Hi, our next product is a desk companion: a small cube whose animated face is a touchscreen, for people learning to code. It listens, talks, reacts to being tapped or tilted, and gets programmed over USB-C. Our brand sells it and a contract factory builds it, 10,000 a year. Factory cost should stay under $25, with the tooling spread over the first year. So please keep tooling and hand work in check.

It has to sit in a palm: at most 55 mm wide, 55 mm high and 35 mm deep, and under 70 g. The screen should be at least 1.8 inch across the diagonal and fill most of the front. I want three keys on top, two microphones, a speaker, and Wi-Fi and Bluetooth that still work 10 m away indoors. On a charge it should run 3.1 hours at the 0.63 W average our firmware people expect. The socket must be a standard USB-C receptacle (mouth 8.34 x 2.56 mm) that takes any ordinary cable.

People won't be gentle. Someone will push 10 N on the middle of the face and 20 N on the USB plug, and slap a key with 30 N. In normal use a key should click clearly at under 3 N, pressed in its middle. Batteries age, so our repair desk must be able to swap the battery with a small screwdriver and without breaking anything. How it's built, and by whom, is up to you.

**Design reasoning**

## What the brief fixes

Four things shape the body: a screen that fills most of the front, 35 mm of depth, 3.1 hours of running, and keys that survive a slap.

- **Energy:** 0.63 W for 3.1 h is 1.95 Wh. A 3.7 V, 600 mAh cell holds 2.22 Wh. Used down to 3.5 V, about 90 % of it, that gives 2.0 / 0.63 = 3.17 h. A 500 mAh cell would give 2.6 h.
- **Loads:** 10 N on the face, 20 N on the USB-C socket, 30 N on a key.
- **Mass:** the ABS shell weighs about 14 g. In aluminium the same shape would weigh 14 x 2.7 / 1.05 = 36 g and take the product from about 55 g to 77 g, over the limit.

## Filling the depth

| Choice | Taken | Alternative | Why the alternative loses |
|---|---|---|---|
| Cell and speaker | One behind the other | One above the other | With their walls they need about 50 mm of height. That is all the room inside at the 55 mm limit, with none left for the keys' mechanism. |
| Speaker | Faces the rear | Faces the front | The rim round the lens is about 2.5 mm wide. |
| Display's driver ledge | Hooked under the rim | Wholly inside the lens opening | The lens, and so the body, grows 4 mm wider, to 54 mm. |
| Antenna | Film under the top wall | On the controller | It would sit between the display and the cell. |
| Closing | Screws from the rear | Glue | The cell could not be changed. |

From front to rear come the lens and display, the main board, the cell, the speaker and the rear wall. The body is 50 mm wide, 30 mm deep and 45.7 mm high over the keys. Between cell and main board 2.9 mm stays free for swelling.

## A face with a narrow rim

The display is a 2.01 inch module, 43.7 x 34.4 mm, bought with its touch film and flex as one unit. Its ledge lies on the left, so a centred picture puts the module 1 mm off centre. The bezel is open behind its left rim. The ledge hooks in there and the lens swings down onto its tape.

The touch film senses through about 1 mm of plastic. The lens is 1.9 mm high, and a recess leaves 1.1 mm over the film. If the lens took the 10 N alone, as a strip over the recess, its stress would be (10 x 33.8 / 4) / (41.1 x 1.1² / 6) = 10 MPa. Acrylic stands about 70.

Behind the display, 0.3 mm of foam passes the push to the bezel's 1 mm floor, which is carried on bosses 33.2 mm apart. At the flex window the floor is 24.9 mm wide, so with the push spread evenly its stress is (10 x 33.2 / 4) / (24.9 x 1² / 6) = 20 MPa. ABS yields at about 42.

## Keys that can be slapped

Three loose buttons with springs mean six small pieces to place by hand. One moulding with three caps on spring arms needs two screws, which serves the cost.

A straight arm has only 5.9 mm between cap and fixing. At 0.9 mm thick and 0.9 mm of stroke its strain is 3 x 0.9 x 0.9 / (2 x 5.9²) = 3.5 %, beyond ABS. The arm is therefore folded into three bars.

The stroke divides up as follows:

- 0.1 mm closes the gap to the switch.
- 0.3 mm is the switch's own travel.
- 0.5 mm is squeeze in a silicone buffer, of which about 0.2 comes before the click.

At 12 N/mm the buffer passes 6 N to the switch at full stroke. The cap then stops flush with the shell, on the main board's edge in front and, through a heel, on a rib of the chamber cover behind. The rest of a hard slap goes into board and cover. The click takes the switch's 2.2 N plus about 0.1 N for the arm.

## Sound in and out

The speaker, 30 x 20 mm, is pressed on a foam gasket against the rear wall, behind 77 holes of 1 mm. A second gasket seals the cover over its back chamber. The cover's other face is the cell's tray, so one moulding does both jobs.

The microphones sit near the ends of the port board. Each has a silicone duct to its own hole, so it hears the room and not the inside of the case.

## Power, radio and leads

The amplifier runs straight from the cell, so the peaks of loud sound do not load the USB port. A charger and a step-down converter do the rest. The controller is a bought Wi-Fi and Bluetooth module with a coaxial socket; programs load through its own USB interface. An accelerometer on the main board senses taps and tilts. The controller's film antenna lies about 7 mm from cell and speaker and more than 9 mm from the main board.

Eight wires join the two boards, three come from the cell and two go to the speaker. They pass through notches in the main board's edge, and no two leads have the same plug. The display's flex is folded in an S, so the front can stand open while it is latched.

The USB-C socket stands on the port board and ends 0.1 mm inside the rear surface, so a cable's plug can go fully home. The two screws nearest to it lie evenly on either side and take 10 N each. Over the 1.4 mm of full thread in the boss that is 10 / (π x 1.4 x 1.4) = 1.6 MPa in the ABS, which yields in shear at about 42 / √3 = 24.

## Materials and processes at 10,000 a year

| Pieces | Material | Process | What it asks of the shape |
|---|---|---|---|
| Shell | ABS | Injection moulding, one slide | 1.5° on textured faces; the key holes are the only undercut |
| Bezel, key strip, chamber cover | ABS | Injection moulding, no slides | Everything draws in one line |
| Lens | Smoked acrylic | Injection moulding, hard coat | Gate on the lower edge |
| Key buffers | Silicone | Die cutting | Plain discs |
| Microphone ducts | Silicone | Compression moulding | Parts at the end of the skirt |
| Tape, films, pads, gaskets, meshes | PET, foam, fabric | Die cutting | Flat outlines |
| Main board, port board | FR4 | Etched, four layers, machine-placed | On the main board, notches with 0.6 mm corners |

ABS suits the snug fits and the springing arms, and moulds cheaply at this volume.

## Closing it, and opening it again

Nearly everything goes straight into the open shell from the front.

1. Meshes, ducts and antenna.
2. Key strip with its buffers: brought in low, then lifted through the holes.
3. Port board, speaker, cover and cell.
4. Main board, then its plugs.
5. The front, with its flex latched first.

Four 1.4 x 6 mm screws from the rear pass through shell and main board into the bezel. The bezel's ring stands 0.1 mm off the shell, so the screws clamp the board and not the rim. For repair, those four screws free the front and, once the flex and the plugs are undone, the main board. The cell then lifts out by a pull tab.

## Check against the brief

| Target | Verdict |
|---|---|
| 55 x 55 x 35 mm | Met: 50 x 45.7 x 30 |
| Under 70 g | Met by estimate: about 55 g |
| Screen of 1.8 inch or more, filling most of the front | Met: 2.01 inch; its lit 39.7 x 32.2 mm is 57 % of 50 x 45 |
| 3.1 h at 0.63 W | To be tested. A new cell with its full 600 mAh gives 3.17 h, a margin of only 2 %. An aged cell falls short. That stays open until a larger cell is fitted, for which 5 mm of depth is left, or the buyer says whether 3.1 h is meant for a new one. |
| Click under 3 N | Met by estimate: about 2.3 N |
| 30 N on a key | To be tested. The arm is estimated at 35 to 40 MPa against 42 for yield. A heel gap 0.18 mm too wide would pass yield, so the 0.6 mm gap is measured on the first mouldings and the heel lengthened to suit. The stress in the cover's rib is still to be worked out. |
| 10 N on the face | To be tested: lens and bezel hold by estimate if the push spreads evenly, but it lands close to the edge of the flex window, so the bezel there and the display's glass need a trial. |
| 20 N on the plug | To be tested: the screws hold, but the socket's solder joints need a trial. |
| Radio at 10 m | To be tested. The antenna has less free space than the 15 mm such modules like, and two steel screws lie 2 to 3 mm away. If the range falls short, film or screws must move. |
| Standard USB-C | Met: the mouth is 8.34 x 2.56 mm. In radio bursts the product draws about 0.56 A, more than a basic 0.5 A port promises, so the charger's 0.2 A must come down to 0.14 A. |
| Cell changed with a screwdriver | To be tested: four screws, plugs and a pull tab free it, but it is glued to its foam pad. If the pull bends the cell, the pad must be made smaller. |
| Under $25 | Not costed: parts, hand work and a 10,000th of the tooling must be added up before release. The single slide, the one-piece key strip, the cover that doubles as tray and the display bought as one unit serve it. |

design.py (build123d, millimetres) builds the pieces and their assembly, and ends with product, the parts list, where each made piece names the folder of its shop programs. Its other words: bodies: what moves as one, the first standing still; joins: how the copies of a body hold; joints: a tree, each at 0 in the pose drawn; flexible: thin and springy; stops: copies that meet at the end of a range; followers: pushed along until they touch; cables: drawn only; order: each copy with the way it comes from, and how far; show: about six seconds of the product at work; limbs: a latch, tab or flap that bends as part of its piece; yearly: how many are made in a year; spec: the ratings, loads, sizes and flows of such a product; turn: leaves its place by turning. Part 1 of 2:

FILE: design.py
"""Cheeko a desk companion with a touchscreen face, three keys, two microphones and a speaker."""
import math

from build123d import *


# Shell, bezel and key strip have their origin in the middle of the seam between bezel and shell: x across, y back, z up.
# Sheets, boards and bought parts lie on their own z = 0.

# Body
WIDTH, HEIGHT, CORNER = 50, 45, 12
SHELL_DEPTH, REAR_EDGE = 27, 3
WALL = 2
DRAFT = 1.5  # textured faces
RIB_DRAFT, TALL_DRAFT = 1, 0.5
SLOPE = math.tan(math.radians(DRAFT))
FLOOR_Y = SHELL_DEPTH - WALL
LEAD_IN, ROOT_RADIUS = 0.3, 0.4
SOLE_DRAFT = 0.5  # the underside is polished and nearly level
SEAM = 0.1  # the ring stands off the shell's rim, so that the case screws clamp the main board
PLUG_TIGHT = 0.04

# Bezel and lens; an inset is measured in from the outline at the seam
RING_DEPTH, RING_LAND, RING_SLOPE = 2.7, 0.5, 31
RING_BLEND, RING_CREST, RING_LIP = 1, 0.8, 0.4
SEAT_INSET, SEAT_DRAFT = 2.75, 8
LENS_INSET, LENS_FRONT, LENS_H, LENS_EDGE, LENS_SLOPE, LENS_CROWN, LENS_BLEND = 2.9, -3, 1.9, 1.05, 62, 5, 0.5
LENS_T, RECESS_SLOPE = 1.1, 45  # over the touch film, which is made to sense through about 1 of plastic
CARRIER_T, LIP_Y, LIP_PLAY = 1, 2.7, 0.1
GUIDE, GUIDE_Y, GUIDE_PLAY = (1, 2), 0.6, 0.3  # a rib on the shell's bottom wall lets the front in one way up only

# Display stack, front to back; the module is 43.7 long, with its driver ledge to the left of the centred lit area
TAPE_T, ADHESIVE_T, TOUCH_T, TOUCH_INSET = 0.2, 0.15, 0.35, 0.5
PANEL, PANEL_T, PANEL_PLAY, LEDGE_L, LEDGE_T = (41.7, 34.4, 7), 1.6, 0.2, 2, 1
BACKLIGHT = (PANEL[0] + LEDGE_L, *PANEL[1:])
DISPLAY_PAD, DISPLAY_PAD_T = (38, 30, 6), 0.3
SEAT_Y = LENS_FRONT + LENS_H + TAPE_T
TOUCH_Y = LENS_FRONT + LENS_T + ADHESIVE_T + TOUCH_T
PANEL_Y = TOUCH_Y + PANEL_T
POCKET_Y = PANEL_Y + DISPLAY_PAD_T
CARRIER_Y = POCKET_Y + CARRIER_T
CARRIER_END, TAPE_END, LEDGE_ROOM_Y = -20.2, -18.5, -1.3

# The display's flex is 55 long; it wraps round the ledge, and its slack lies folded in an S
FLEX_W, FLEX_T, FLEX_BOND, FLEX_WRAP_X, FLEX_FOLDS_X = 8, 0.15, 1.4, -22.6, (-5.5, -19.8)
STIFFENER_L, STIFFENER_T, FLEX_GRIP = 5, 0.3, 3
TAIL_W, TAIL_T, TOUCH_CHIP, TOUCH_CHIP_X = 4, 0.1, (3, 0.55, 3), -15
FLEX_WINDOW_W, FLEX_WINDOW_END, FLEX_PLAY = 11, -2, 0.2

# Thread-forming screws 1.4 x 4 and 1.4 x 6, and their bosses
SCREW_D, SCREW_L, CASE_SCREW_L, SCREW_HEAD, SCREW_HEAD_H = 1.4, 4, 6, 2.7, 1.15
PILOT_D, BOSS_D, CLEAR_D, WELL_D = 1.1, 3.2, 1.6, 3.2

# Four screws, sunk in the shell's pillars, pass through the main board into the bezel
CASE_SCREWS = [(x, z) for x in (-17.5, 17.5) for z in (-16.6, 16.6)]
PILLAR_D, PILLAR_CAP = 5.3, 1.5

# Main board; it pilots in the shell's walls, and its sockets face the open front
BOARD_T, BOARD_Y, BOARD_INSET, BOARD_CUTTER = 1, 5.9, 2.3, 0.6
BOARD_BACK = BOARD_Y + BOARD_T
MODULE, MODULE_CAN, MODULE_AT = (18, 19.2, 0.8), (15.8, 17.6, 2.4), (8, 4.25)
COAX_SOCKET, COAX_SOCKET_AT, COAX_ROOM = (2, 1.25), (6, 7.15), 4.4  # U.FL receptacle: diameter and height
COAX_PLUG, COAX_PLUG_L, COAX_AXIS = (2.7, 2.2), 2.6, 1.8
COAX_X, COAX_Z = MODULE_AT[0] + COAX_SOCKET_AT[0], MODULE_AT[1] + COAX_SOCKET_AT[1]
FLEX_SOCKET, FLEX_SOCKET_AT, FLEX_LEVEL = (11.6, 5.6, 2), (-7.7, 0), 0.8
LINK_WAYS, LINK_PITCH, LINK_X, LINK_Z, LINK_PORT_Z = 8, 1, 8.7, -10, -15.9
LINK_SOCKET, LINK_PLUG, LINK_GRIP = (10, 4.25, 2.9), (8.4, 5, 1.8), 3
FLAT_PITCH, FLAT_L, FLAT_H, FLAT_WALL, FLAT_FLOOR = 1.2, 4.5, 1.55, 0.6, 0.25
CELL_SOCKET_AT, SPEAKER_SOCKET_AT = (17.75, -9.4), (-17.75, 10.4)
PLUG_NOTCH_W, PLUG_NOTCH_X, LINK_NOTCH_Z, COAX_SLOT_W = 5.4, 20.6, -16.6, 1.4

# Film antenna under the top wall, 7 from cell and speaker and 9 from the main board
ANTENNA, ANTENNA_T, ANTENNA_Y, FEED = (22, 6, 0.5), 0.15, 19.5, (1.5, 1.5, 0.9)

# Leads; each runs through a notch in the main board's edge, and is plugged before the front goes on
HARNESS_D, HARNESS_BEND, HARNESS_Z = 0.6, 1.85, -19
LEAD_D, LEAD_BEND, LEAD_X = 0.7, 2.15, 22.15
COAX_D, COAX_BEND, COAX_SWERVE = 0.81, 2.45, 0.6
COAX_SLOT_Z = COAX_Z + COAX_PLUG_L + COAX_BEND
CHANNEL_X, CHANNEL_W, CHANNEL_RIB, CHANNEL_Y = 21.4, 1.3, 1.1, 8

# Keys
KEY_PITCH, KEY_Y, KEY_D, KEY_PROUD, KEY_EDGE, KEY_HOLE = 9.3, 8, 5.8, 0.9, 0.4, 6.3
SIGN_SIZE, SIGN_STROKE, SIGN_LINE, SIGN_DEPTH = 2.8, 1.8, 0.4, 0.1
KEYS_X = (-KEY_PITCH, 0, KEY_PITCH)
KEY_TOP = HEIGHT / 2 - SLOPE * KEY_Y + KEY_PROUD

# Under the keys; a cap presses its switch through a soft buffer and stops, flush with the shell, on the board's edge and on its heel
KEY_FOOT, KEY_RAMP = 18.7, math.tan(math.radians(5.3))
FLANGE_D, FLANGE_T, CAP_BORE, CAP_ROOF = 7, 1.5, 3.8, 1.4
BUFFER_D, BUFFER_T = 3.9, 3
ARM_TOP, ARM_T, ARM_ROOT_Y, ARM_GAP, ARM_FILLET, ARM_HANDS = 19.6, 0.9, 17.4, 0.75, 0.35, (-1, 1, 1)
ARM_W, ARM_REACH, LUG, LUG_Y = 1.05, 4.25, (1.9, 1.4), 8.9
HEEL, HEEL_Y, HEEL_Z, STOP_Y = (2, 1.1, ARM_FILLET), 10.75, 17.9, 10.5
WEB_W, WEB_T, WEB_H, WEB_PAD_W = 13.4, 1.2, 3.8, 2
KEY_SCREWS = [(x, 16.2) for x in (-KEY_PITCH / 2, KEY_PITCH / 2)]
SWITCH, PLUNGER, PLUNGER_PLAY = (4.7, 3.5, 1.65), (2.6, 1, 0.9), 0.04
SWITCH_GAP, SWITCH_TRAVEL, BUFFER_CLICK, BUFFER_GIVE = 0.1, 0.3, 0.2, 0.5
PEG_D, PEG_H, PEG_PITCH, PEG_HOLE = 0.65, 0.5, 2.75, 0.75
RAMP_Y, BUFFER_Z = KEY_Y + FLANGE_D / 2, KEY_TOP - CAP_ROOF - BUFFER_T
SWITCH_Z = BUFFER_Z - SWITCH_GAP - PLUNGER[1] - SWITCH[1] / 2
HINGE_Y = ARM_ROOT_Y - ARM_GAP - ARM_W / 2
KEY_LEVER = HINGE_Y - BOARD_BACK - SWITCH[2] / 2
KEY_CLICK = round(math.degrees((SWITCH_GAP + SWITCH_TRAVEL + BUFFER_CLICK) / KEY_LEVER), 1)
KEY_SWING = round(math.degrees((SWITCH_GAP + SWITCH_TRAVEL + BUFFER_GIVE) / KEY_LEVER), 1)
BOARD_TOP = round(KEY_FOOT + KEY_RAMP * (RAMP_Y - BOARD_Y) - math.tan(math.radians(KEY_SWING)) * (HINGE_Y - BOARD_Y), 2)
STOP_TOP = round(HEEL_Z - math.tan(math.radians(KEY_SWING)) * (HINGE_Y - STOP_Y), 2)

# Speaker, its chamber and the grille; the two gaskets are soft foam, and push with 10 N together
SPEAKER, SPEAKER_Z, FRAME_T, MAGNET = (30, 20, 4), 3, 2.6, (15, 11, 2.4)
DIAPHRAGM, DIAPHRAGM_SINK = (24, 14, 3), 0.5
TAG, TAG_X = (1.6, 0.5, 2.3), -11
MESH_T, GASKET_T, GASKET_SQUEEZE, SEAL_T, SEAL_SQUEEZE = 0.1, 1.5, 0.5, 1, 0.3
SPEAKER_Y = FLOOR_Y - MESH_T - GASKET_T + GASKET_SQUEEZE
MAGNET_PAD, MAGNET_PAD_T = (14, 10, 2), 0.2
CHAMBER_Y = SPEAKER_Y - FRAME_T - MAGNET[2] - MAGNET_PAD_T
CHAMBER, CHAMBER_WALL, SEAT_PLAY = (39.4, 20.3, 8), 1.2, 0.15
SEAT_RIB_T, SEAT_RIB_L, SEAT_RIB_H = 1, 8, 3
LEAD_NOTCH = (1.5, 0.9)
GRILLE, GRILLE_PITCH, PORT_D = (11, 7), 2, 1

# Chamber cover
COVER_Y, COVER_T, COVER_CORNER, APRON_RELIEF = CHAMBER_Y - SEAL_T + SEAL_SQUEEZE, 1.5, 7, 0.3
COVER_RIB, COVER_RIB_PITCH, COVER_LIP, COVER_LIP_H = (26, 1), 6, (22, 1.2), 2
COVER_SCREW_X, CUP_D, CUP_H, CUP_FLOOR = 17.1, 5.1, 2, 1
TRAY_WALL, TRAY_H, TRAY_SIDE_L, TRAY_END_L, RAIL_PITCH = 1.2, 4, 26, 9, 20

# Cell
CELL, PROTECTOR, CELL_EDGE = (36, 25, 6), (4, 22, 4), 1
CELL_PAD, CELL_PAD_T, INSULATOR, INSULATOR_T = (39, 8, 1), 0.6, (36, 25, 1), 0.1
PULL_TAB, PULL_TAB_X = (10, 6), -4
CELL_X, CELL_Y = -PROTECTOR[0] / 2, COVER_Y - COVER_T - CELL_PAD_T

# Port board with the USB-C socket, microphones and reset switch; it has a screw beside each microphone and two at the socket
PORT_T, PORT_BACK, PORT_INSET, PORT_TOP, PORT_EDGE, PORT_PLAY = 1.2, 20.4, 4, -9, 1, 0.1
PORT_Y = PORT_BACK - PORT_T
PORT_SCREWS = [(-6.8, -16.4), (6.8, -11.1), (-14.2, -11.1), (14.2, -11.1)]
USB_Z, USB_OPENING = -13.8, (9.4, 3.7)
# USB Type-C receptacle to the USB-IF standard: shell, mouth and tongue as width, height, length
USB_SHELL, USB_MOUTH, USB_TONGUE = (8.94, 3.16, 6.5), (8.34, 2.56, 6.2), (6.69, 0.7, 4.45)
MICS, MIC_HOLE = [(x, -11.2) for x in (-18.8, 18.8)], 0.5
SPIGOT_D, SPIGOT_H, SPIGOT_BORE = 3.6, 2.5, 1.6
DUCT_D, DUCT_SKIRT, DUCT_SHOULDER, DUCT_GRIP_D, DUCT_NOSE_D, DUCT_BORE, DUCT_SQUEEZE = 5.2, 1.5, 0.7, 3.4, 2.8, 1.3, 0.5
DUCT_SEAT_Y = FLOOR_Y - SPIGOT_H - MESH_T
DUCT_PAD = DUCT_SEAT_Y - PORT_BACK + DUCT_SQUEEZE
RESET_AT, RESET_D, RESET_GUIDE_D, RESET_GUIDE_H = (-11.4, -15.3), 1.5, 3.6, 2

ON_FLOOR, HANGING = (Align.CENTER, Align.CENTER, Align.MIN), (Align.CENTER, Align.MAX)


def forward(y, x=0, z=0):
    """A plane at depth y that faces the viewer."""
    return Plane((x, y, z), x_dir=(1, 0, 0), z_dir=(0, -1, 0))


def backward(y, x=0, z=0):
    """A plane at depth y that faces the rear."""
    return Plane((x, y, z), x_dir=(-1, 0, 0), z_dir=(0, 1, 0))


def outline(inset=0):
    """Width, height and corner radius of the body's outline, set in all round."""
    return WIDTH - 2 * inset, HEIGHT - 2 * inset, CORNER - inset


def grown(size, by):
    """A rounded rectangle's sizes, set out all round."""
    return size[0] + 2 * by, size[1] + 2 * by, size[2] + by


def edges_at(shape, axis, value):
    """The edges that lie wholly at that coordinate."""
    k = "XYZ".index(axis)
    return ShapeList(e for e in shape.edges() if all(abs(tuple(e @ t)[k] - value) < 1e-4 for t in (0, 0.5, 1)))


def inner_edges(shape, y):
    """The edges round the holes of the faces at depth y."""
    faces = shape.faces().filter_by(Plane.XZ).filter_by_position(Axis.Y, y - 0.01, y + 0.01)
    return [edge for face in faces for hole in face.inner_wires() for edge in hole.edges()]


def screw_boss(plane, height):
    """A drafted boss on the plane, rounded into the wall and cored down to it by its pilot hole."""
    foot, top = BOSS_D / 2, BOSS_D / 2 - height * math.tan(math.radians(RIB_DRAFT))
    pilot, flare = PILOT_D / 2, height / 2 * math.tan(math.radians(TALL_DRAFT))
    with BuildPart() as boss:
        with BuildSketch(Plane.XZ):
            with BuildLine():
                RadiusArc((foot + ROOT_RADIUS, 0), (foot, ROOT_RADIUS), ROOT_RADIUS)
                Polyline((foot, ROOT_RADIUS), (top, height), (CLEAR_D / 2, height), (pilot + flare, height - LEAD_IN), (pilot - flare, 0), (foot + ROOT_RADIUS, 0))
            make_face()
        revolve(axis=Axis.Z)
    return plane.location * boss.part


def shell_room():
    """The space inside the shell's walls"""
    with BuildPart() as room:
        with BuildSketch(backward(0)):
            RectangleRounded(*outline(WALL))
        extrude(amount=FLOOR_Y, taper=DRAFT)
        fillet(room.faces().sort_by(Axis.Y)[-1].edges(), WALL / 2)
    return room.part


def key_holes():
    """The three holes in the top wall, wider toward the outside."""
    with BuildPart() as holes:
        with BuildSketch(Plane.XY.offset(ARM_TOP)):
            with Locations(*[(x, KEY_Y) for x in KEYS_X]):
                Circle(KEY_HOLE / 2)
        extrude(amount=3 * WALL, taper=-RIB_DRAFT)
    return holes.part


def screw_wells():
    """The four holes in the rear, in which the case screws lie"""
    with BuildPart() as wells:
        with BuildSketch(*[backward(BOARD_BACK + PILLAR_CAP, *at) for at in CASE_SCREWS]):
            Circle(WELL_D / 2)
        extrude(amount=SHELL_DEPTH - BOARD_BACK, taper=-TALL_DRAFT)
    return wells.part


def make_shell():
    width, height, corner = outline(SLOPE * SHELL_DEPTH)
    sole = SHELL_DEPTH * (SLOPE - math.tan(math.radians(SOLE_DRAFT)))
    with BuildPart() as shell:
        with BuildSketch(backward(0)):
            RectangleRounded(*outline())
        with BuildSketch(backward(SHELL_DEPTH, 0, -sole / 2)):
            RectangleRounded(width, height + sole, corner)
        loft(ruled=True)
        fillet(shell.faces().sort_by(Axis.Y)[-1].edges(), REAR_EDGE)
        add(shell_room(), mode=Mode.SUBTRACT)
        split(bisect_by=backward(SEAM))
        chamfer(inner_edges(shell, SEAM), LEAD_IN)
        add(key_holes(), mode=Mode.SUBTRACT)

        # Speaker chamber with its lead notch and two seat ribs
        with BuildSketch(forward(FLOOR_Y, 0, SPEAKER_Z)):
            RectangleRounded(*grown(CHAMBER, CHAMBER_WALL))
            RectangleRounded(*CHAMBER, mode=Mode.SUBTRACT)
        extrude(amount=FLOOR_Y - CHAMBER_Y, taper=RIB_DRAFT)
        fillet(inner_edges(shell, FLOOR_Y), ROOT_RADIUS)
        chamfer(inner_edges(shell, CHAMBER_Y), LEAD_IN)
        with BuildSketch(backward(CHAMBER_Y, -CHAMBER[0] / 2 - CHAMBER_WALL, SPEAKER_SOCKET_AT[1])):
            Rectangle(CHAMBER[2], LEAD_NOTCH[0], align=(Align.MAX, Align.CENTER))
        extrude(amount=LEAD_NOTCH[1], taper=RIB_DRAFT, mode=Mode.SUBTRACT)
        with BuildSketch(forward(FLOOR_Y, 0, SPEAKER_Z)):
            with GridLocations(SPEAKER[0] + 2 * SEAT_PLAY + SEAT_RIB_T, 0, 2, 1):
                Rectangle(SEAT_RIB_T, SEAT_RIB_L)
        extrude(amount=SEAT_RIB_H, taper=RIB_DRAFT)

        # Pillars that carry the main board and sink the case screws; the port board pilots on the lower two
        with BuildSketch(forward(FLOOR_Y)):
            for x, z in CASE_SCREWS:
                to_wall = math.atan2(z - math.copysign(HEIGHT / 2 - CORNER, z), x - math.copysign(WIDTH / 2 - CORNER, x))
                with Locations(Location((x, z), math.degrees(to_wall))):
                    Circle(PILLAR_D / 2)
                    Rectangle(PILLAR_D / 2, PILLAR_D, align=(Align.MIN, Align.CENTER))
        extrude(amount=FLOOR_Y - BOARD_BACK, taper=TALL_DRAFT)
        add(screw_wells(), mode=Mode.SUBTRACT)
        with BuildSketch(*[backward(BOARD_BACK, *at) for at in CASE_SCREWS]):
            Circle(CLEAR_D / 2)
        extrude(amount=PILLAR_CAP, mode=Mode.SUBTRACT)

        # Bosses for the key strip, which stand on the chamber's wall, and for the cover and the port board
        with BuildSketch(*[forward(FLOOR_Y, *at) for at in KEY_SCREWS]):
            with Locations((0, -PILOT_D)):
                Rectangle(BOSS_D - ROOT_RADIUS, CHAMBER_WALL, align=HANGING)
        extrude(amount=FLOOR_Y - CHAMBER_Y - LEAD_IN, taper=RIB_DRAFT)
        add([screw_boss(forward(FLOOR_Y, *at), FLOOR_Y - ARM_ROOT_Y - WEB_T) for at in KEY_SCREWS])
        add([screw_boss(forward(FLOOR_Y, x, SPEAKER_Z), FLOOR_Y - COVER_Y - CUP_H) for x in (-COVER_SCREW_X, COVER_SCREW_X)])
        add([screw_boss(forward(FLOOR_Y, *at), FLOOR_Y - PORT_BACK) for at in PORT_SCREWS])

        # The rib that keys the front, and a channel that grips the speaker's lead
        with BuildSketch(forward(FLOOR_Y, 0, WALL - HEIGHT / 2)):
            Rectangle(GUIDE[0] + GUIDE_PLAY, GUIDE[1] + GUIDE_PLAY)
        extrude(amount=FLOOR_Y - GUIDE_Y, taper=TALL_DRAFT)
        with BuildSketch(forward(FLOOR_Y, -CHANNEL_X, SPEAKER_SOCKET_AT[1])):
            with GridLocations(0, CHANNEL_W + CHANNEL_RIB, 1, 2):
                Rectangle(WALL, CHANNEL_RIB, align=(Align.MAX, Align.CENTER))
        extrude(amount=FLOOR_Y - CHANNEL_Y, taper=TALL_DRAFT)

        # Microphone spigots and the guide for a reset pin
        with BuildSketch(*[backward(FLOOR_Y - SPIGOT_H, *at) for at in MICS]):
            Circle(SPIGOT_D / 2)
            Circle(SPIGOT_BORE / 2, mode=Mode.SUBTRACT)
        extrude(amount=SPIGOT_H, taper=-RIB_DRAFT)
        with BuildSketch(forward(FLOOR_Y, *RESET_AT)):
            Circle(RESET_GUIDE_D / 2)
        extrude(amount=RESET_GUIDE_H, taper=RIB_DRAFT)

        # Grille, microphone ports, pinhole and USB-C opening in the rear wall
        with BuildSketch(forward(SHELL_DEPTH)):
            with Locations((0, SPEAKER_Z)), GridLocations(GRILLE_PITCH, GRILLE_PITCH, *GRILLE):
                Circle(PORT_D / 2)
            with Locations(*MICS):
                Circle(PORT_D / 2)
            with Locations(RESET_AT):
                Circle(RESET_D / 2)
        extrude(amount=WALL + RESET_GUIDE_H, taper=-RIB_DRAFT, mode=Mode.SUBTRACT)
        with BuildSketch(forward(SHELL_DEPTH, 0, USB_Z)):
            SlotOverall(*USB_OPENING)
        extrude(amount=WALL, taper=-3 * RIB_DRAFT, mode=Mode.SUBTRACT)
    return shell.part


def flex_window():
    """The opening for the folded flex, seen from the front."""
    with BuildSketch() as window:
        with Locations((FLEX_WINDOW_END, 0)):
            RectangleRounded(WIDTH / 2, FLEX_WINDOW_W, 1, align=(Align.MAX, Align.CENTER))
    return window.sketch


def ledge_room():
    """The recess behind the ring for the display's ledge and the flex that wraps round it"""
    with BuildPart() as room:
        with BuildSketch(forward(LEDGE_ROOM_Y)):
            with Locations((-LEDGE_L / 2, 0)):
                RectangleRounded(*grown(BACKLIGHT, PANEL_PLAY + LIP_PLAY))
            with Locations((FLEX_WRAP_X - LEDGE_T / 2 - FLEX_T - FLEX_PLAY, 0)):
                Rectangle(LEDGE_L, FLEX_WINDOW_W, align=(Align.MIN, Align.CENTER))
            with Locations((CARRIER_END, 0)):
                Rectangle(WIDTH, HEIGHT, align=(Align.MIN, Align.CENTER), mode=Mode.SUBTRACT)
        extrude(amount=LEDGE_ROOM_Y)
    return room.part


def make_bezel():
    lip = WALL + LIP_PLAY
    with BuildPart() as bezel:
        # The ring that shows
        with BuildSketch(forward(0)):
            RectangleRounded(*outline())
        extrude(amount=RING_LAND, taper=DRAFT)
        extrude(bezel.faces().sort_by(Axis.Y)[0], amount=RING_DEPTH - RING_LAND, taper=RING_SLOPE)
        fillet(edges_at(bezel, "Y", -RING_LAND), RING_BLEND)
        fillet(edges_at(bezel, "Y", -RING_DEPTH), RING_CREST)
        with BuildSketch(forward(SEAT_Y)):
            RectangleRounded(*outline(SEAT_INSET))
        extrude(amount=RING_DEPTH, taper=-SEAT_DRAFT, mode=Mode.SUBTRACT)
        fillet(inner_edges(bezel, -RING_DEPTH), RING_LIP)

        # Carrier: its lip pilots in the shell's mouth, with a notch for the guide rib, and it cradles the display
        with BuildSketch(backward(0)):
            RectangleRounded(*outline(lip))
        extrude(amount=LIP_Y, taper=DRAFT)
        chamfer(bezel.faces().sort_by(Axis.Y)[-1].edges(), LEAD_IN)
        with BuildSketch(forward(LIP_Y)):
            RectangleRounded(*outline(lip + CARRIER_T + LEAD_IN))
        extrude(amount=LIP_Y - CARRIER_Y, taper=DRAFT, mode=Mode.SUBTRACT)
        with BuildSketch(backward(0, 0, WALL - HEIGHT / 2)):
            Rectangle(GUIDE[0] + 2 * GUIDE_PLAY, GUIDE[1] + CARRIER_T + GUIDE_PLAY)
        extrude(amount=LIP_Y, taper=-RIB_DRAFT, mode=Mode.SUBTRACT)
        with BuildSketch(backward(SEAT_Y, -LEDGE_L / 2)):
            RectangleRounded(*grown(BACKLIGHT, PANEL_PLAY))
        extrude(amount=POCKET_Y - SEAT_Y, taper=RIB_DRAFT, mode=Mode.SUBTRACT)

        # The carrier is open at the left, where the display's ledge hooks under the ring and its flex comes through
        add(ledge_room(), mode=Mode.SUBTRACT)
        with BuildSketch(forward(LIP_Y)):
            with Locations((CARRIER_END, 0)):
                Rectangle(WIDTH, HEIGHT, align=(Align.MAX, Align.CENTER))
            add(flex_window())
        extrude(amount=LIP_Y, mode=Mode.SUBTRACT)

        # Bosses for the case screws
        add([screw_boss(backward(CARRIER_Y, *at), BOARD_Y - CARRIER_Y) for at in CASE_SCREWS])
    return bezel.part


def make_lens():
    with BuildPart() as lens:
        with BuildSketch():
            RectangleRounded(*outline(LENS_INSET))
        extrude(amount=LENS_EDGE, taper=2 * DRAFT)
        extrude(lens.faces().sort_by(Axis.Z)[-1], amount=LENS_H - LENS_EDGE, taper=LENS_SLOPE)
        fillet(edges_at(lens, "Z", LENS_H), LENS_CROWN)
        fillet(edges_at(lens, "Z", LENS_EDGE), LENS_BLEND)

        # A recess thins it over the touch film
        with BuildSketch(Plane.XY.offset(LENS_H - LENS_T)):
            RectangleRounded(*grown(PANEL, PANEL_PLAY - TOUCH_INSET))
        extrude(amount=LENS_T - LENS_H, taper=-RECESS_SLOPE, mode=Mode.SUBTRACT)
    return lens.part


def key_ramp():
    """The wedge that is cut from under the caps: it leads the switches in, and lands flat on the board's edge"""
    with BuildPart() as wedge:
        with BuildSketch(Plane.YZ):
            Polygon((0, KEY_FOOT), (RAMP_Y, KEY_FOOT), (0, KEY_FOOT + KEY_RAMP * RAMP_Y), align=None)
        extrude(amount=WIDTH / 2, both=True)
    return wedge.part


def key_arm(hand):
    """A cap's folded arm: a lug at its side, three bars to and fro behind it, and a post over a screw. It lets the cap sink level or tilted"""
    out, turn, lug = ARM_REACH, ARM_REACH - ARM_W, ARM_REACH - LUG[0]
    first, second, third = (ARM_ROOT_Y - k * (ARM_W + ARM_GAP) for k in (3, 2, 1))
    corners = [(lug, LUG_Y), (out, LUG_Y), (out, first + ARM_W), (-turn, first + ARM_W), (-turn, second), (out, second), (out, third + ARM_W),
               (-turn, third + ARM_W), (-turn, ARM_ROOT_Y), (-out, ARM_ROOT_Y), (-out, third), (turn, third), (turn, second + ARM_W),
               (-out, second + ARM_W), (-out, first), (turn, first), (turn, LUG_Y + LUG[1]), (lug, LUG_Y + LUG[1])]
    with BuildSketch() as arm:
        Polygon(*[(hand * x, y) for x, y in corners][::hand], align=None)
    return arm.sketch


def make_key_strip():
    foot = Plane.XY.offset(KEY_FOOT)
    caps = [(x, KEY_Y) for x in KEYS_X]
    with BuildPart() as strip:
        # Caps
        with BuildSketch(foot):
            with Locations(*caps):
                Circle(KEY_D / 2)
        extrude(amount=KEY_TOP - KEY_FOOT, taper=RIB_DRAFT / 2)
        fillet(edges_at(strip, "Z", KEY_TOP), KEY_EDGE)

        # Sunk signs: a bar, a pair of strokes and a ring
        with BuildSketch(Plane.XY.offset(KEY_TOP)):
            with Locations(caps[0]):
                Rectangle(SIGN_SIZE, SIGN_LINE)
            with Locations(caps[1]), GridLocations(SIGN_SIZE - SIGN_LINE, 0, 2, 1):
                Rectangle(SIGN_LINE, SIGN_STROKE)
            with Locations(caps[2]):
                Circle(SIGN_SIZE / 2)
                Circle(SIGN_SIZE / 2 - SIGN_LINE, mode=Mode.SUBTRACT)
        extrude(amount=-SIGN_DEPTH, mode=Mode.SUBTRACT)

        # Flanges
        with BuildSketch(foot):
            with Locations(*caps):
                Circle(FLANGE_D / 2)
        extrude(amount=FLANGE_T, taper=RIB_DRAFT)
        fillet([e for e in edges_at(strip, "Z", KEY_FOOT + FLANGE_T) if e.length < math.pi * KEY_D], ROOT_RADIUS / 2)

        # The caps are cored out for their buffers
        with BuildSketch(foot):
            with Locations(*caps):
                Circle(CAP_BORE / 2)
        extrude(amount=KEY_TOP - KEY_FOOT - CAP_ROOF, taper=RIB_DRAFT / 2, mode=Mode.SUBTRACT)
        add(key_ramp(), mode=Mode.SUBTRACT)

        # Spring arms, and the bar that ties them
        with BuildSketch(Plane.XY.offset(ARM_TOP)) as arms:
            add([Pos(x, 0) * key_arm(hand) for x, hand in zip(KEYS_X, ARM_HANDS)])
            with Locations((0, ARM_ROOT_Y)):
                Rectangle(WEB_W, WEB_T, align=(Align.CENTER, Align.MIN))
            fillet([v for v in arms.vertices() if v.Y < HINGE_Y + ARM_W or abs(abs(v.X) - WEB_W / 2) > 0.01], ARM_FILLET)
        extrude(amount=-ARM_T)

        # A heel behind each buffer lands on a rib of the cover, so that the cap cannot tip back over the board's edge
        with BuildSketch(Plane.XY.offset(ARM_TOP)):
            with Locations(*[(x, HEEL_Y) for x in KEYS_X]):
                RectangleRounded(*HEEL)
        extrude(amount=HEEL_Z - ARM_TOP, taper=RIB_DRAFT)

        # Web with two screw slots, open downward, and two pads that set its height under the antenna's film
        with BuildSketch(forward(ARM_ROOT_Y + WEB_T)):
            with Locations(*[(x, under_top(ARM_ROOT_Y + WEB_T) - ANTENNA_T) for x, _ in KEY_SCREWS]):
                Rectangle(WEB_PAD_W, ARM_T, align=HANGING)
            with Locations((0, KEY_FOOT)):
                Rectangle(WEB_W, WEB_H, align=HANGING)
            with Locations(*KEY_SCREWS):
                Circle(CLEAR_D / 2, mode=Mode.SUBTRACT)
                Rectangle(CLEAR_D, WEB_H, align=HANGING, mode=Mode.SUBTRACT)
        extrude(amount=WEB_T)
    return strip.part


def make_chamber_cover():
    """Lid of the speaker's chamber; its front is the cell's tray. The origin is the middle of its sealing face"""
    length, width = CELL[0] + PROTECTOR[0] + 2 * SEAT_PLAY, CELL[1] + 2 * SEAT_PLAY
    rim, apron = CHAMBER[1] / 2 + CHAMBER_WALL, SPEAKER_Z + width / 2 + TRAY_WALL
    front, screws = Plane.XY.offset(COVER_T), GridLocations(2 * COVER_SCREW_X, 0, 2, 1)
    with BuildPart() as cover:
        with BuildSketch():
            with Locations((0, rim)):
                RectangleRounded(length + 2 * TRAY_WALL, rim + apron, COVER_CORNER, align=HANGING)
        extrude(amount=COVER_T)

        # The apron stands between the cell and the port board's screws
        with Locations((0, -rim, 0)):
            Box(WIDTH, apron, 2 * APRON_RELIEF, align=(*HANGING, Align.CENTER), mode=Mode.SUBTRACT)

        # Four walls locate the cell, and two rails carry it beside its pad
        with BuildSketch(front):
            with Locations((0, -SPEAKER_Z)), GridLocations(0, width + TRAY_WALL, 1, 2):
                Rectangle(TRAY_SIDE_L, TRAY_WALL)
            with GridLocations(length + TRAY_WALL, 0, 2, 1):
                Rectangle(TRAY_WALL, TRAY_END_L, align=HANGING)
        extrude(amount=TRAY_H, taper=RIB_DRAFT)
        chamfer(edges_at(cover, "Z", COVER_T + TRAY_H), LEAD_IN)
        with BuildSketch(front):
            with Locations((0, -SPEAKER_Z)), GridLocations(0, RAIL_PITCH, 1, 2):
                Rectangle(*COVER_RIB)
        extrude(amount=CELL_PAD_T, taper=RIB_DRAFT)

        # Three ribs on the upper wall reach under the keys and stop their heels
        reach, base = COVER_Y - COVER_T - STOP_Y, (width + TRAY_WALL) / 2
        with BuildSketch(front):
            with Locations(*[(x, base - SPEAKER_Z) for x in KEYS_X]):
                Rectangle(TRAY_WALL, STOP_TOP - base + reach * math.tan(math.radians(RIB_DRAFT)), align=(Align.CENTER, Align.MIN))
        extrude(amount=reach, taper=RIB_DRAFT)

        # Two ribs bear on the magnet, and two lips pilot in the chamber
        with BuildSketch():
            with GridLocations(0, COVER_RIB_PITCH, 1, 2):
                Rectangle(*COVER_RIB)
        extrude(amount=COVER_Y - CHAMBER_Y, taper=RIB_DRAFT)
        with BuildSketch():
            with GridLocations(0, CHAMBER[1] - COVER_LIP[1], 1, 2):
                Rectangle(*COVER_LIP)
        extrude(amount=-COVER_LIP_H, taper=2 * RIB_DRAFT)

        # Two cups sink the screws, and stop on their bosses when the gaskets are squeezed
        with BuildSketch():
            with screws:
                Circle(CUP_D / 2)
        extrude(amount=-CUP_H, taper=2 * RIB_DRAFT)
        with BuildSketch(Plane.XY.offset(CUP_FLOOR - CUP_H)):
            with screws:
                Circle(WELL_D / 2)
        extrude(amount=COVER_T + CUP_H, taper=-RIB_DRAFT, mode=Mode.SUBTRACT)
        with screws:
            Hole(CLEAR_D / 2)
    return cover.part


def make_microphone_duct():
    """A cap of 40 Shore A that is stretched over the spigot; its thin nose seals on the board with 2 N. Drawn at its free size; the origin is its seat"""
    with BuildPart() as duct:
        with BuildSketch(Plane.XZ):
            Polygon((DUCT_BORE / 2, 0), (DUCT_BORE / 2, DUCT_PAD), (DUCT_NOSE_D / 2, DUCT_PAD), (DUCT_NOSE_D / 2, DUCT_SHOULDER + LEAD_IN), (DUCT_D / 2, DUCT_SHOULDER), (DUCT_D / 2, -DUCT_SKIRT),
                    (DUCT_GRIP_D / 2 + LEAD_IN, -DUCT_SKIRT), (DUCT_GRIP_D / 2, LEAD_IN - DUCT_SKIRT), (DUCT_GRIP_D / 2, 0), align=None)
        revolve(axis=Axis.Z)
    return duct.part


def sheet(size, thickness, window=None):
    """A flat rounded rectangle, or a frame round a window."""
    with BuildPart() as flat:
        with BuildSketch():
            RectangleRounded(*size)
            if window:
                RectangleRounded(*window, mode=Mode.SUBTRACT)
        extrude(amount=thickness)
    return flat.part


def disc(diameter, thickness):
    with BuildPart() as flat:
        with BuildSketch():
            Circle(diameter / 2)
        extrude(amount=thickness)
    return flat.part


def make_key_buffer():
    return disc(BUFFER_D, BUFFER_T)  # 60 Shore A, 12 N a mm under the plunger; at its free size


def make_lens_tape():
    with BuildPart() as tape:  # open at the display's ledge
        with BuildSketch():
            RectangleRounded(*outline(LENS_INSET))
            with Locations((-LEDGE_L / 2, 0)):
                RectangleRounded(*grown(BACKLIGHT, PANEL_PLAY), mode=Mode.SUBTRACT)
            with Locations((TAPE_END, 0)):
                Rectangle(WIDTH, HEIGHT, align=(Align.MAX, Align.CENTER), mode=Mode.SUBTRACT)
        extrude(amount=TAPE_T)
    return tape.part


def make_optical_adhesive():
    return sheet(grown(PANEL, -TOUCH_INSET), ADHESIVE_T)


def make_display_pad():
    with BuildPart() as pad:
        with BuildSketch():
            RectangleRounded(*DISPLAY_PAD)
            add(flex_window(), mode=Mode.SUBTRACT)
        extrude(amount=DISPLAY_PAD_T)
    return pad.part


def make_speaker_mesh():
    return sheet(SPEAKER, MESH_T)


def make_speaker_gasket():
    return sheet(SPEAKER, GASKET_T, DIAPHRAGM)  # at its free thickness


def make_chamber_gasket():
    return sheet(grown(CHAMBER, CHAMBER_WALL), SEAL_T, CHAMBER)  # at its free thickness


def make_magnet_pad():
    return sheet(MAGNET_PAD, MAGNET_PAD_T)


def make_cell_pad():
    return sheet(CELL_PAD, CELL_PAD_T)


def make_cell_insulator():
    with BuildPart() as film:  # its dry tab lifts the cell off its pad
        with BuildSketch():
            RectangleRounded(*INSULATOR)
            with Locations((PULL_TAB_X, -INSULATOR[1] / 2)):
                RectangleRounded(PULL_TAB[0], 2 * PULL_TAB[1], 2)
        extrude(amount=INSULATOR_T)
    return film.part


def make_microphone_mesh():
    return disc(SPIGOT_D, MESH_T)


def make_main_board():
    with BuildPart() as board:
        with BuildSketch():
            RectangleRounded(*outline(BOARD_INSET))

            # The edge that stops the keys, with a slot for the antenna's cable
            with Locations((0, BOARD_TOP)):
                RectangleRounded(2 * COAX_X + COAX_SLOT_W, HEIGHT, BOARD_CUTTER, align=(Align.CENTER, Align.MIN), mode=Mode.SUBTRACT)
            with Locations((COAX_X, COAX_SLOT_Z - COAX_SLOT_W / 2)):
                RectangleRounded(COAX_SLOT_W, HEIGHT, BOARD_CUTTER, align=(Align.CENTER, Align.MIN), mode=Mode.SUBTRACT)

            # Notches that pass the three plugs and hold their leads, and one for the guide rib
            for x, z in (CELL_SOCKET_AT, SPEAKER_SOCKET_AT):
                with Locations((math.copysign(PLUG_NOTCH_X + PLUG_NOTCH_W / 2, x), z)):
                    RectangleRounded(PLUG_NOTCH_W, PLUG_NOTCH_W, BOARD_CUTTER, mode=Mode.SUBTRACT)
            with Locations((LINK_X, LINK_NOTCH_Z)):
                RectangleRounded(LINK_SOCKET[0], HEIGHT, BOARD_CUTTER, align=HANGING, mode=Mode.SUBTRACT)
            with Locations((0, WALL - HEIGHT / 2)):
                RectangleRounded(*grown((*GUIDE, 0), BOARD_CUTTER), mode=Mode.SUBTRACT)

            with Locations(*CASE_SCREWS):
                Circle(CLEAR_D / 2, mode=Mode.SUBTRACT)
            with Locations(*[(x, SWITCH_Z) for x in KEYS_X]), GridLocations(0, PEG_PITCH, 1, 2):
                Circle(PEG_HOLE / 2, mode=Mode.SUBTRACT)
        extrude(amount=BOARD_T)
    return board.part


def make_port_board():
    """A slice of the body's outline, notched for the lower pillars; its origin is the main board's"""
    with BuildPart() as board:
        with BuildSketch() as plan:
            RectangleRounded(*outline(PORT_INSET))
            with Locations((0, PORT_TOP)):
                Rectangle(WIDTH, HEIGHT, align=(Align.CENTER, Align.MIN), mode=Mode.SUBTRACT)
            fillet(plan.vertices().group_by(Axis.Y)[-1], PORT_EDGE)
            with Locations(*CASE_SCREWS):
                Circle(PILLAR_D / 2 + PORT_PLAY, mode=Mode.SUBTRACT)
            with Locations(*PORT_SCREWS):
                Circle(CLEAR_D / 2, mode=Mode.SUBTRACT)
            with Locations(*MICS):
                Circle(MIC_HOLE / 2, mode=Mode.SUBTRACT)
        extrude(amount=PORT_T)
    return board.part


# Bought parts


def make_touch_sensor():
    """The film with the adhesive that bonds it to the panel; its tail steps down onto the flex on the ledge."""
    edge, land = -PANEL[0] / 2, LEDGE_T + FLEX_T - PANEL_T
    bond = FLEX_WRAP_X + FLEX_BOND
    with BuildPart() as sensor:
        add(sheet(grown(PANEL, -TOUCH_INSET), TOUCH_T))
        with BuildSketch(Plane.XZ):
            Polygon((edge + TOUCH_INSET, 0), (edge + TOUCH_INSET, TAIL_T), (edge - TAIL_T, TAIL_T), (bond - TAIL_T, land + TAIL_T), (FLEX_WRAP_X, land + TAIL_T),
                    (FLEX_WRAP_X, land), (bond, land), (edge, 0), align=None)
        extrude(amount=TAIL_W / 2, both=True)
    return sensor.part


def make_display():
    """Backlight and rear glass, which run on as the driver's ledge, and the front glass; the origin is behind the middle of the lit area."""
    with BuildPart() as display:
        with BuildSketch():
            with Locations((-LEDGE_L / 2, 0)):
                RectangleRounded(*BACKLIGHT)
            with Locations((FLEX_WRAP_X, 0)):
                Rectangle(LEDGE_L, FLEX_W + 2 * FLEX_PLAY, align=(Align.MAX, Align.CENTER), mode=Mode.SUBTRACT)
        extrude(amount=LEDGE_T)
        with BuildSketch(Plane.XY.offset(LEDGE_T)):
            RectangleRounded(*PANEL)
        extrude(amount=PANEL_T - LEDGE_T)
    return display.part


def make_display_flex():
    """The module's tail: round the ledge, along the back with the touch controller, and through two formed folds to its stiffened end."""
    ledge, back, level = PANEL_Y - LEDGE_T - FLEX_T / 2, PANEL_Y + FLEX_T / 2, BOARD_Y - FLEX_LEVEL
    middle, end = (back + level) / 2, FLEX_SOCKET_AT[0] - FLEX_SOCKET[1] / 2 + FLEX_GRIP
    with BuildPart() as flex:
        with BuildSketch():
            with BuildLine():
                run = Line((FLEX_WRAP_X + FLEX_BOND, ledge), (FLEX_WRAP_X, ledge))
                for to in ((FLEX_FOLDS_X[0], back), (FLEX_FOLDS_X[1], middle), (end, level)):
                    fold = TangentArc(run @ 1, ((run @ 1).X, to[1]), tangent=run % 1)
                    run = Line(fold @ 1, to)
            trace(line_width=FLEX_T)
            with Locations((end, level)):
                Rectangle(STIFFENER_L, STIFFENER_T, align=(Align.MAX, Align.CENTER))
        extrude(amount=FLEX_W / 2, both=True)
        with Locations((TOUCH_CHIP_X, PANEL_Y + FLEX_T, 0)):
            Box(*TOUCH_CHIP, align=(Align.CENTER, Align.MIN, Align.CENTER))
    return flex.part


def make_controller():
    """Shielded module, with the antenna's socket in a corner of its can."""
    with BuildPart() as module:
        Box(*MODULE, align=ON_FLOOR)
        with BuildSketch(Plane.XY.offset(MODULE[2])):
            Rectangle(*MODULE_CAN[:2])
            with Locations(COAX_SOCKET_AT):
                Rectangle(COAX_ROOM, COAX_ROOM, mode=Mode.SUBTRACT)
        extrude(amount=MODULE_CAN[2])
        with Locations((*COAX_SOCKET_AT, MODULE[2])):
            Cylinder(COAX_SOCKET[0] / 2, COAX_SOCKET[1], align=ON_FLOOR)
    return module.part


def make_antenna():
    """Its adhesive face is on z = 0, and the cable is soldered to a corner."""
    with BuildPart() as antenna:
        add(sheet(ANTENNA, ANTENNA_T))
        with Locations(((ANTENNA[0] - FEED[0]) / 2, FEED[1] - ANTENNA[1] / 2, ANTENNA_T)):
            Box(*FEED, align=ON_FLOOR)
    return antenna.part


def make_antenna_plug():
    """U.FL plug; the origin is the foot of its socket, and the cable leaves at +y."""
    with BuildPart() as plug:
        with Locations((0, 0, FLAT_FLOOR)):
            Cylinder(COAX_PLUG[0] / 2, COAX_PLUG[1], align=ON_FLOOR)
        with Locations((0, COAX_PLUG_L / 2, COAX_AXIS)):
            Box(COAX_SLOT_W, COAX_PLUG_L, 1)
        Cylinder((COAX_SOCKET[0] - PLUG_TIGHT) / 2, COAX_SOCKET[1], align=ON_FLOOR, mode=Mode.SUBTRACT)
    return plug.part


def make_switch():
    """Side-push tactile switch; its plunger points to +y, and two pegs locate it."""
    with BuildPart() as case:
        Box(*SWITCH, align=ON_FLOOR)
        with Locations((0, 0, -PEG_H)), GridLocations(0, PEG_PITCH, 1, 2):
            Cylinder(PEG_D / 2, PEG_H, align=ON_FLOOR)
        with Locations((0, SWITCH[1] / 2, SWITCH[2] / 2)):
            Box(PLUNGER[0] + PLUNGER_PLAY, 2 * (PLUNGER[1] + SWITCH_TRAVEL), PLUNGER[2] + PLUNGER_PLAY, mode=Mode.SUBTRACT)
    return case.part


def make_switch_plunger():
    with BuildPart() as plunger:
        with Locations((0, SWITCH[1] / 2, SWITCH[2] / 2)):
            Box(PLUNGER[0], 2 * PLUNGER[1], PLUNGER[2])
    return plunger.part


def make_flex_socket():
    """Latching socket; its mouth is at -y."""
    with BuildPart() as socket:
        Box(*FLEX_SOCKET, align=ON_FLOOR)
        with Locations((0, -FLEX_SOCKET[1] / 2, FLEX_LEVEL)):
            Box(FLEX_W, 2 * FLEX_GRIP, STIFFENER_T - PLUG_TIGHT, mode=Mode.SUBTRACT)
    return socket.part


def link_plug_section(less=0):
    """The harness plug seen end on, with the rib that keys it."""
    with BuildSketch() as section:
        Rectangle(LINK_PLUG[0] - less, LINK_PLUG[2] - less)
        with Locations((0, LINK_PLUG[2] / 2)):
            Rectangle(2 * LINK_PITCH, 0.5)
    return section.sketch


def make_link_plug():
    """Its nose is on z = 0 and the wires leave the top; drawn without its grip flange"""
    with BuildPart() as plug:
        extrude(link_plug_section(), amount=LINK_PLUG[1])
    return plug.part


def make_side_socket():
    """Harness socket that lies on the board; its mouth is at -y."""
    with BuildPart() as socket:
        Box(*LINK_SOCKET, align=ON_FLOOR)
        extrude(forward(LINK_GRIP - LINK_SOCKET[1] / 2, 0, LINK_SOCKET[2] / 2) * link_plug_section(PLUG_TIGHT), amount=LINK_GRIP, mode=Mode.SUBTRACT)
    return socket.part


def make_upright_socket():
    """Harness socket that stands on the board; its mouth is at the top."""
    with BuildPart() as socket:
        Box(LINK_SOCKET[0], LINK_SOCKET[2], LINK_SOCKET[1], align=ON_FLOOR)
        extrude(Pos(0, 0, LINK_SOCKET[1] - LINK_GRIP) * link_plug_section(PLUG_TIGHT), amount=LINK_GRIP, mode=Mode.SUBTRACT)
    return socket.part


def flat_plug(ways, less=0):
    """Low plug that is pressed in from above; its wires leave at -y."""
    with BuildPart() as plug:
        with Locations((0, -FLAT_WALL / 2, FLAT_FLOOR)):
            Box(FLAT_PITCH * ways - less, FLAT_L - FLAT_WALL, FLAT_H - FLAT_FLOOR, align=ON_FLOOR)
            Box(FLAT_PITCH * ways + FLAT_WALL - less, FLAT_PITCH - less, FLAT_H - FLAT_FLOOR, align=ON_FLOOR)
    return plug.part


def flat_socket(ways):
    with BuildPart() as socket:
        Box(FLAT_PITCH * ways + 3 * FLAT_WALL, FLAT_L, FLAT_H, align=ON_FLOOR)
        add(flat_plug(ways, PLUG_TIGHT), mode=Mode.SUBTRACT)
    return socket.part


def make_cell_plug():
    return flat_plug(3)


def make_cell_socket():
    return flat_socket(3)


def make_speaker_plug():
    return flat_plug(2)


def make_speaker_socket():
    return flat_socket(2)

def make_usb_socket():
    """Upright USB Type-C receptacle."""
    with BuildPart() as socket:
        with BuildSketch():
            SlotOverall(*USB_SHELL[:2])
        extrude(amount=USB_SHELL[2])
        floor = Plane.XY.offset(USB_SHELL[2] - USB_MOUTH[2])
        with BuildSketch(floor):
            SlotOverall(*USB_MOUTH[:2])
        extrude(amount=USB_MOUTH[2], mode=Mode.SUBTRACT)
        with BuildSketch(floor):
            Rectangle(*USB_TONGUE[:2])
        extrude(amount=USB_TONGUE[2])
    return socket.part


def make_speaker():
    """It sounds toward -z; the magnet and two solder tags are on its back."""
    with BuildPart() as speaker:
        with BuildSketch():
            RectangleRounded(*SPEAKER)
        extrude(amount=FRAME_T)
        with BuildSketch():
            RectangleRounded(*DIAPHRAGM)
        extrude(amount=DIAPHRAGM_SINK, mode=Mode.SUBTRACT)
        with BuildSketch(Plane.XY.offset(FRAME_T)):
            RectangleRounded(*MAGNET[:2], 2)
        extrude(amount=MAGNET[2])
        with Locations((TAG_X, SPEAKER_SOCKET_AT[1] - SPEAKER_Z, FRAME_T)), GridLocations(0, FLAT_PITCH, 1, 2):
            Box(*TAG, align=ON_FLOOR)
    return speaker.part


def make_cell():
    """Pouch with its protection board taped to the +x end."""
    with BuildPart() as cell:
        Box(*CELL, align=ON_FLOOR)
        fillet(cell.edges().filter_by(Axis.X), CELL_EDGE)
        with Locations(((CELL[0] + PROTECTOR[0]) / 2, 0, CELL[2] / 2)):
            Box(*PROTECTOR)
    return cell.part


def make_screw(length=SCREW_L):
    """Pan head screw for plastics; the origin is under its head."""
    with BuildPart() as screw:
        Cylinder(SCREW_HEAD / 2, SCREW_HEAD_H, align=ON_FLOOR)
        fillet(screw.edges().sort_by(Axis.Z)[-1], 0.45)
        with Locations((0, 0, -length)):
            Cylinder(SCREW_D / 2, length, align=ON_FLOOR)
        chamfer(screw.edges().sort_by(Axis.Z)[0], 1.1, 0.55)
        with BuildSketch(Plane.XY.offset(SCREW_HEAD_H)):
            Rectangle(1.4, 0.35)
            Rectangle(0.35, 1.4)
        extrude(amount=-0.6, mode=Mode.SUBTRACT)
    return screw.part


def make_case_screw():
    return make_screw(CASE_SCREW_L)


CENTRE = Pos(0, 0, HEIGHT / 2)


def facing_front(y, x=0, z=0):
    return CENTRE * forward(y, x, z).location


def facing_rear(y, x=0, z=0):
    return CENTRE * backward(y, x, z).location


def point(x, y, z):
    return [x, y, z + HEIGHT / 2]


def under_top(y):
    """Height of the top wall's inner face."""
    return HEIGHT / 2 - WALL - SLOPE * y


FLAT_LEVEL = BOARD_Y - (FLAT_H + FLAT_FLOOR) / 2
LINK_LEVEL = BOARD_Y - LINK_SOCKET[2] / 2
LINK_NOSE_Z = LINK_Z - LINK_SOCKET[1] / 2 + LINK_GRIP
LINK_NOSE_Y = PORT_Y - LINK_SOCKET[1] + LINK_GRIP

if __name__ == "__main__":
    screw, case_screw, duct, mesh = make_screw(), make_case_screw(), make_microphone_duct(), make_microphone_mesh()
    switch, plunger, buffer, link_plug = make_switch(), make_switch_plunger(), make_key_buffer(), make_link_plug()
    assembly = Compound(children=[
        CENTRE * make_shell(),  # Shell-1
        CENTRE * make_bezel(),  # Bezel-1
        facing_front(SEAT_Y - TAPE_T) * make_lens(),  # Lens-1
        CENTRE * make_key_strip(),  # Key strip-1
        *[CENTRE * Pos(x, KEY_Y, BUFFER_Z) * buffer for x in KEYS_X],  # Key buffer
        facing_front(SEAT_Y) * make_lens_tape(),  # Lens tape-1
        facing_front(TOUCH_Y - TOUCH_T) * make_optical_adhesive(),  # Optical adhesive-1
        facing_front(TOUCH_Y) * make_touch_sensor(),  # Touch sensor-1
        facing_front(PANEL_Y) * make_display(),  # Display-1
        CENTRE * make_display_flex(),  # Display flex-1
        facing_front(POCKET_Y) * make_display_pad(),  # Display pad-1
        facing_front(BOARD_BACK) * make_main_board(),  # Main board-1
        facing_front(BOARD_Y, *MODULE_AT) * make_controller(),  # Controller-1
        CENTRE * Pos(0, ANTENNA_Y, under_top(ANTENNA_Y)) * Rot(180 - DRAFT, 0, 0) * make_antenna(),  # Antenna-1
        facing_front(BOARD_Y - MODULE[2], COAX_X, COAX_Z) * make_antenna_plug(),  # Antenna plug-1
        *[facing_rear(BOARD_BACK, x, SWITCH_Z) * switch for x in KEYS_X],  # Switch
        *[facing_rear(BOARD_BACK, x, SWITCH_Z) * plunger for x in KEYS_X],  # Switch plunger
        facing_front(BOARD_Y, *FLEX_SOCKET_AT) * Rot(0, 0, -90) * make_flex_socket(),  # Flex socket-1
        facing_front(BOARD_Y, LINK_X, LINK_Z) * make_side_socket(),  # Side socket-1
        facing_front(BOARD_Y, *CELL_SOCKET_AT) * Rot(0, 0, 90) * make_cell_socket(),  # Cell socket-1
        facing_front(BOARD_Y, *CELL_SOCKET_AT) * Rot(0, 0, 90) * make_cell_plug(),  # Cell plug-1
        facing_front(BOARD_Y, *SPEAKER_SOCKET_AT) * Rot(0, 0, -90) * make_speaker_socket(),  # Speaker socket-1
        facing_front(BOARD_Y, *SPEAKER_SOCKET_AT) * Rot(0, 0, -90) * make_speaker_plug(),  # Speaker plug-1
        facing_front(LINK_LEVEL, LINK_X, LINK_NOSE_Z) * Rot(90, 0, 0) * link_plug,  # Harness plug-1
        facing_front(LINK_NOSE_Y, LINK_X, LINK_PORT_Z) * link_plug,  # Harness plug-2
        facing_front(PORT_BACK) * make_port_board(),  # Port board-1
        facing_front(PORT_Y, LINK_X, LINK_PORT_Z) * make_upright_socket(),  # Upright socket-1
        facing_rear(PORT_BACK, 0, USB_Z) * make_usb_socket(),  # USB-C socket-1
        *[facing_front(FLOOR_Y - SPIGOT_H, *at) * mesh for at in MICS],  # Microphone mesh
        *[facing_front(DUCT_SEAT_Y, *at) * duct for at in MICS],  # Microphone duct
        facing_front(FLOOR_Y, 0, SPEAKER_Z) * make_speaker_mesh(),  # Speaker mesh-1
        facing_front(FLOOR_Y - MESH_T, 0, SPEAKER_Z) * make_speaker_gasket(),  # Speaker gasket-1
        facing_front(SPEAKER_Y, 0, SPEAKER_Z) * make_speaker(),  # Speaker-1
        facing_front(CHAMBER_Y + MAGNET_PAD_T, 0, SPEAKER_Z) * make_magnet_pad(),  # Magnet pad-1
        facing_front(COVER_Y + SEAL_T, 0, SPEAKER_Z) * make_chamber_gasket(),  # Chamber gasket-1
        facing_front(COVER_Y, 0, SPEAKER_Z) * make_chamber_cover(),  # Chamber cover-1
        facing_front(CELL_Y + CELL_PAD_T, 0, SPEAKER_Z) * make_cell_pad(),  # Cell pad-1
        facing_front(CELL_Y, CELL_X) * make_cell(),  # Cell-1
        facing_front(CELL_Y - CELL[2], CELL_X) * make_cell_insulator(),  # Cell insulator-1
        *[facing_front(ARM_ROOT_Y, *at) * screw for at in KEY_SCREWS],  # Screw
        *[facing_front(PORT_Y, *at) * screw for at in PORT_SCREWS],  # Screw
        *[facing_front(COVER_Y + CUP_H - CUP_FLOOR, x, SPEAKER_Z) * screw for x in (-COVER_SCREW_X, COVER_SCREW_X)],  # Screw
        *[facing_rear(BOARD_BACK + PILLAR_CAP, *at) * case_screw for at in CASE_SCREWS],  # Case screw
    ])

FRONT, REAR, UP, DOWN, LEFT, RIGHT = [0, -1, 0], [0, 1, 0], [0, 0, 1], [0, 0, -1], [-1, 0, 0], [1, 0, 0]
SIDES = ("left", "middle", "right")
WHITE, BLACK = "#e6e4e4 plastic", "#0b0b0c plastic"
DISPLAY_UNIT = "colour LCD module 2.01 inch 240 x 296, backlit, 3.3 V 0.15 W, with capacitive touch film and its I2C controller on one 15-way flex"
SWITCH_UNIT = "side-push tactile switch EVQPUC with locating pegs, 4.7 x 3.5, 2.2 N, 12 V 50 mA"


def ways(count, pitch, middle):
    return [middle + (k - (count - 1) / 2) * pitch for k in range(count)]


def wire(d, colour, *stations):
    return {"d": d, "finish": f"{colour} plastic", "through": [["body", point(*at), way] for at, way in stations]}


def harness_wire(x, colour):
    """Forward from the port board, down through the main board's notch and up into its socket."""
    r = HARNESS_BEND
    return wire(HARNESS_D, colour, ((x, LINK_NOSE_Y - LINK_PLUG[1], LINK_PORT_Z), FRONT), ((x, BOARD_BACK, HARNESS_Z), FRONT), ((x, LINK_LEVEL + r, HARNESS_Z), FRONT),
                ((x, LINK_LEVEL, HARNESS_Z + r), UP), ((x, LINK_LEVEL, LINK_NOSE_Z - LINK_PLUG[1]), UP))


def cell_wire(z, colour):
    """Out of the protection board, forward along the right wall and round the main board's edge."""
    r, start = LEAD_BEND, CELL_Y - CELL[2] / 2
    return wire(LEAD_D, colour, ((LEAD_X - r, start, z), RIGHT), ((LEAD_X, start - r, z), FRONT), ((LEAD_X, FLAT_LEVEL + r, z), FRONT), ((LEAD_X - r, FLAT_LEVEL, z), LEFT))


def speaker_wire(side, colour):
    """From its tag through the chamber's notch, forward in the channel on the left wall and round the main board's edge."""
    r, y = LEAD_BEND, CHAMBER_Y + LEAD_NOTCH[1] - LEAD_D / 2
    apart, close = (SPEAKER_SOCKET_AT[1] + side * pitch / 2 for pitch in (FLAT_PITCH, LEAD_D))
    return wire(LEAD_D, colour, ((TAG_X - TAG[0] / 2, y, apart), LEFT), ((-SPEAKER[0] / 2, y, close), LEFT), ((r - LEAD_X, y, close), LEFT), ((-LEAD_X, y - r, close), FRONT),
                ((-LEAD_X, CHANNEL_Y, close), FRONT), ((-LEAD_X, FLAT_LEVEL + r, close), FRONT), ((r - LEAD_X, FLAT_LEVEL, apart), RIGHT))


def antenna_cable():
    """Up from its plug, back through the main board's slot and wide of the right key's arm, and round to the film's feed."""
    r, level, feed_y = COAX_BEND, BOARD_Y - MODULE[2] - COAX_AXIS, ANTENNA_Y + ANTENNA[1] / 2 - FEED[1]
    z = under_top(feed_y) - ANTENNA_T - FEED[2] / 2
    return wire(COAX_D, "black", ((COAX_X, level, COAX_SLOT_Z - r), UP), ((COAX_X, level + r, COAX_SLOT_Z), REAR), ((COAX_X, RAMP_Y, COAX_SLOT_Z), REAR),
                ((COAX_X + COAX_SWERVE, feed_y - r, z), REAR), ((COAX_X + COAX_SWERVE - r, feed_y, z), LEFT), ((ANTENNA[0] / 2, feed_y, z), LEFT))


product = {
    "name": "Cheeko desk companion",
    "yearly": 10000,
    "pieces": {
        "Shell": {"folder": "shell", "material": "ABS", "finish": WHITE},
        "Bezel": {"folder": "bezel", "material": "ABS", "finish": BLACK},
        "Lens": {"folder": "lens", "material": "acrylic", "finish": "#050506 plastic"},
        "Key strip": {"folder": "key_strip", "material": "ABS", "finish": WHITE},
        "Key buffer": {"folder": "key_buffer", "material": "silicone", "finish": "grey rubber"},
        "Chamber cover": {"folder": "chamber_cover", "material": "ABS", "finish": "dark grey plastic"},
        "Microphone duct": {"folder": "microphone_duct", "material": "silicone", "finish": "grey rubber"},
        "Main board": {"folder": "main_board", "material": "FR4", "finish": "green plastic"},
        "Port board": {"folder": "port_board", "material": "FR4", "finish": "green plastic"},
        "Lens tape": {"folder": "lens_tape", "material": "PET", "finish": BLACK},
        "Optical adhesive": {"folder": "optical_adhesive", "material": "PET", "finish": "clear"},
        "Display pad": {"folder": "display_pad", "material": "foam", "finish": "black foam"},
        "Speaker gasket": {"folder": "speaker_gasket", "material": "foam", "finish": "black foam"},
        "Chamber gasket": {"folder": "chamber_gasket", "material": "foam", "finish": "black foam"},
        "Magnet pad": {"folder": "magnet_pad", "material": "PET", "finish": BLACK},
        "Cell pad": {"folder": "cell_pad", "material": "foam", "finish": "black foam"},
        "Speaker mesh": {"folder": "speaker_mesh", "material": "fabric", "finish": "black fabric"},
        "Microphone mesh": {"folder": "microphone_mesh", "material": "fabric", "finish": "black fabric"},
        "Cell insulator": {"folder": "cell_insulator", "material": "PET", "finish": "#d9a521 plastic"},
        "Touch sensor": {"bought": DISPLAY_UNIT, "material": "PET", "finish": "clear", "grams": 0.6},
        "Display": {"bought": DISPLAY_UNIT, "material": "glass", "finish": BLACK, "grams": 5},
        "Display flex": {"bought": DISPLAY_UNIT, "material": "PET", "finish": "#c47a1c plastic", "grams": 0.15, "flexible": True},
        "Controller": {"bought": "ESP32-S3-WROOM-1U-N16R8 Wi-Fi and Bluetooth module with U.FL socket, 3.3 V", "finish": "steel", "grams": 3},
        "Antenna": {"bought": "self-adhesive film antenna 2.4 GHz, 22 x 6, with 0.81 coaxial cable", "material": "PET", "finish": BLACK, "grams": 0.1},
        "Antenna plug": {"bought": "U.FL plug for 0.81 coaxial cable", "finish": "brass", "grams": 0.05},
        "Switch": {"bought": SWITCH_UNIT, "finish": "steel", "grams": 0.03},
        "Switch plunger": {"bought": SWITCH_UNIT, "finish": BLACK, "grams": 0.003},
        "Flex socket": {"bought": "FPC connector FH12-15S-0.5SH, latching", "finish": "#d8cdb0 plastic", "grams": 0.2},
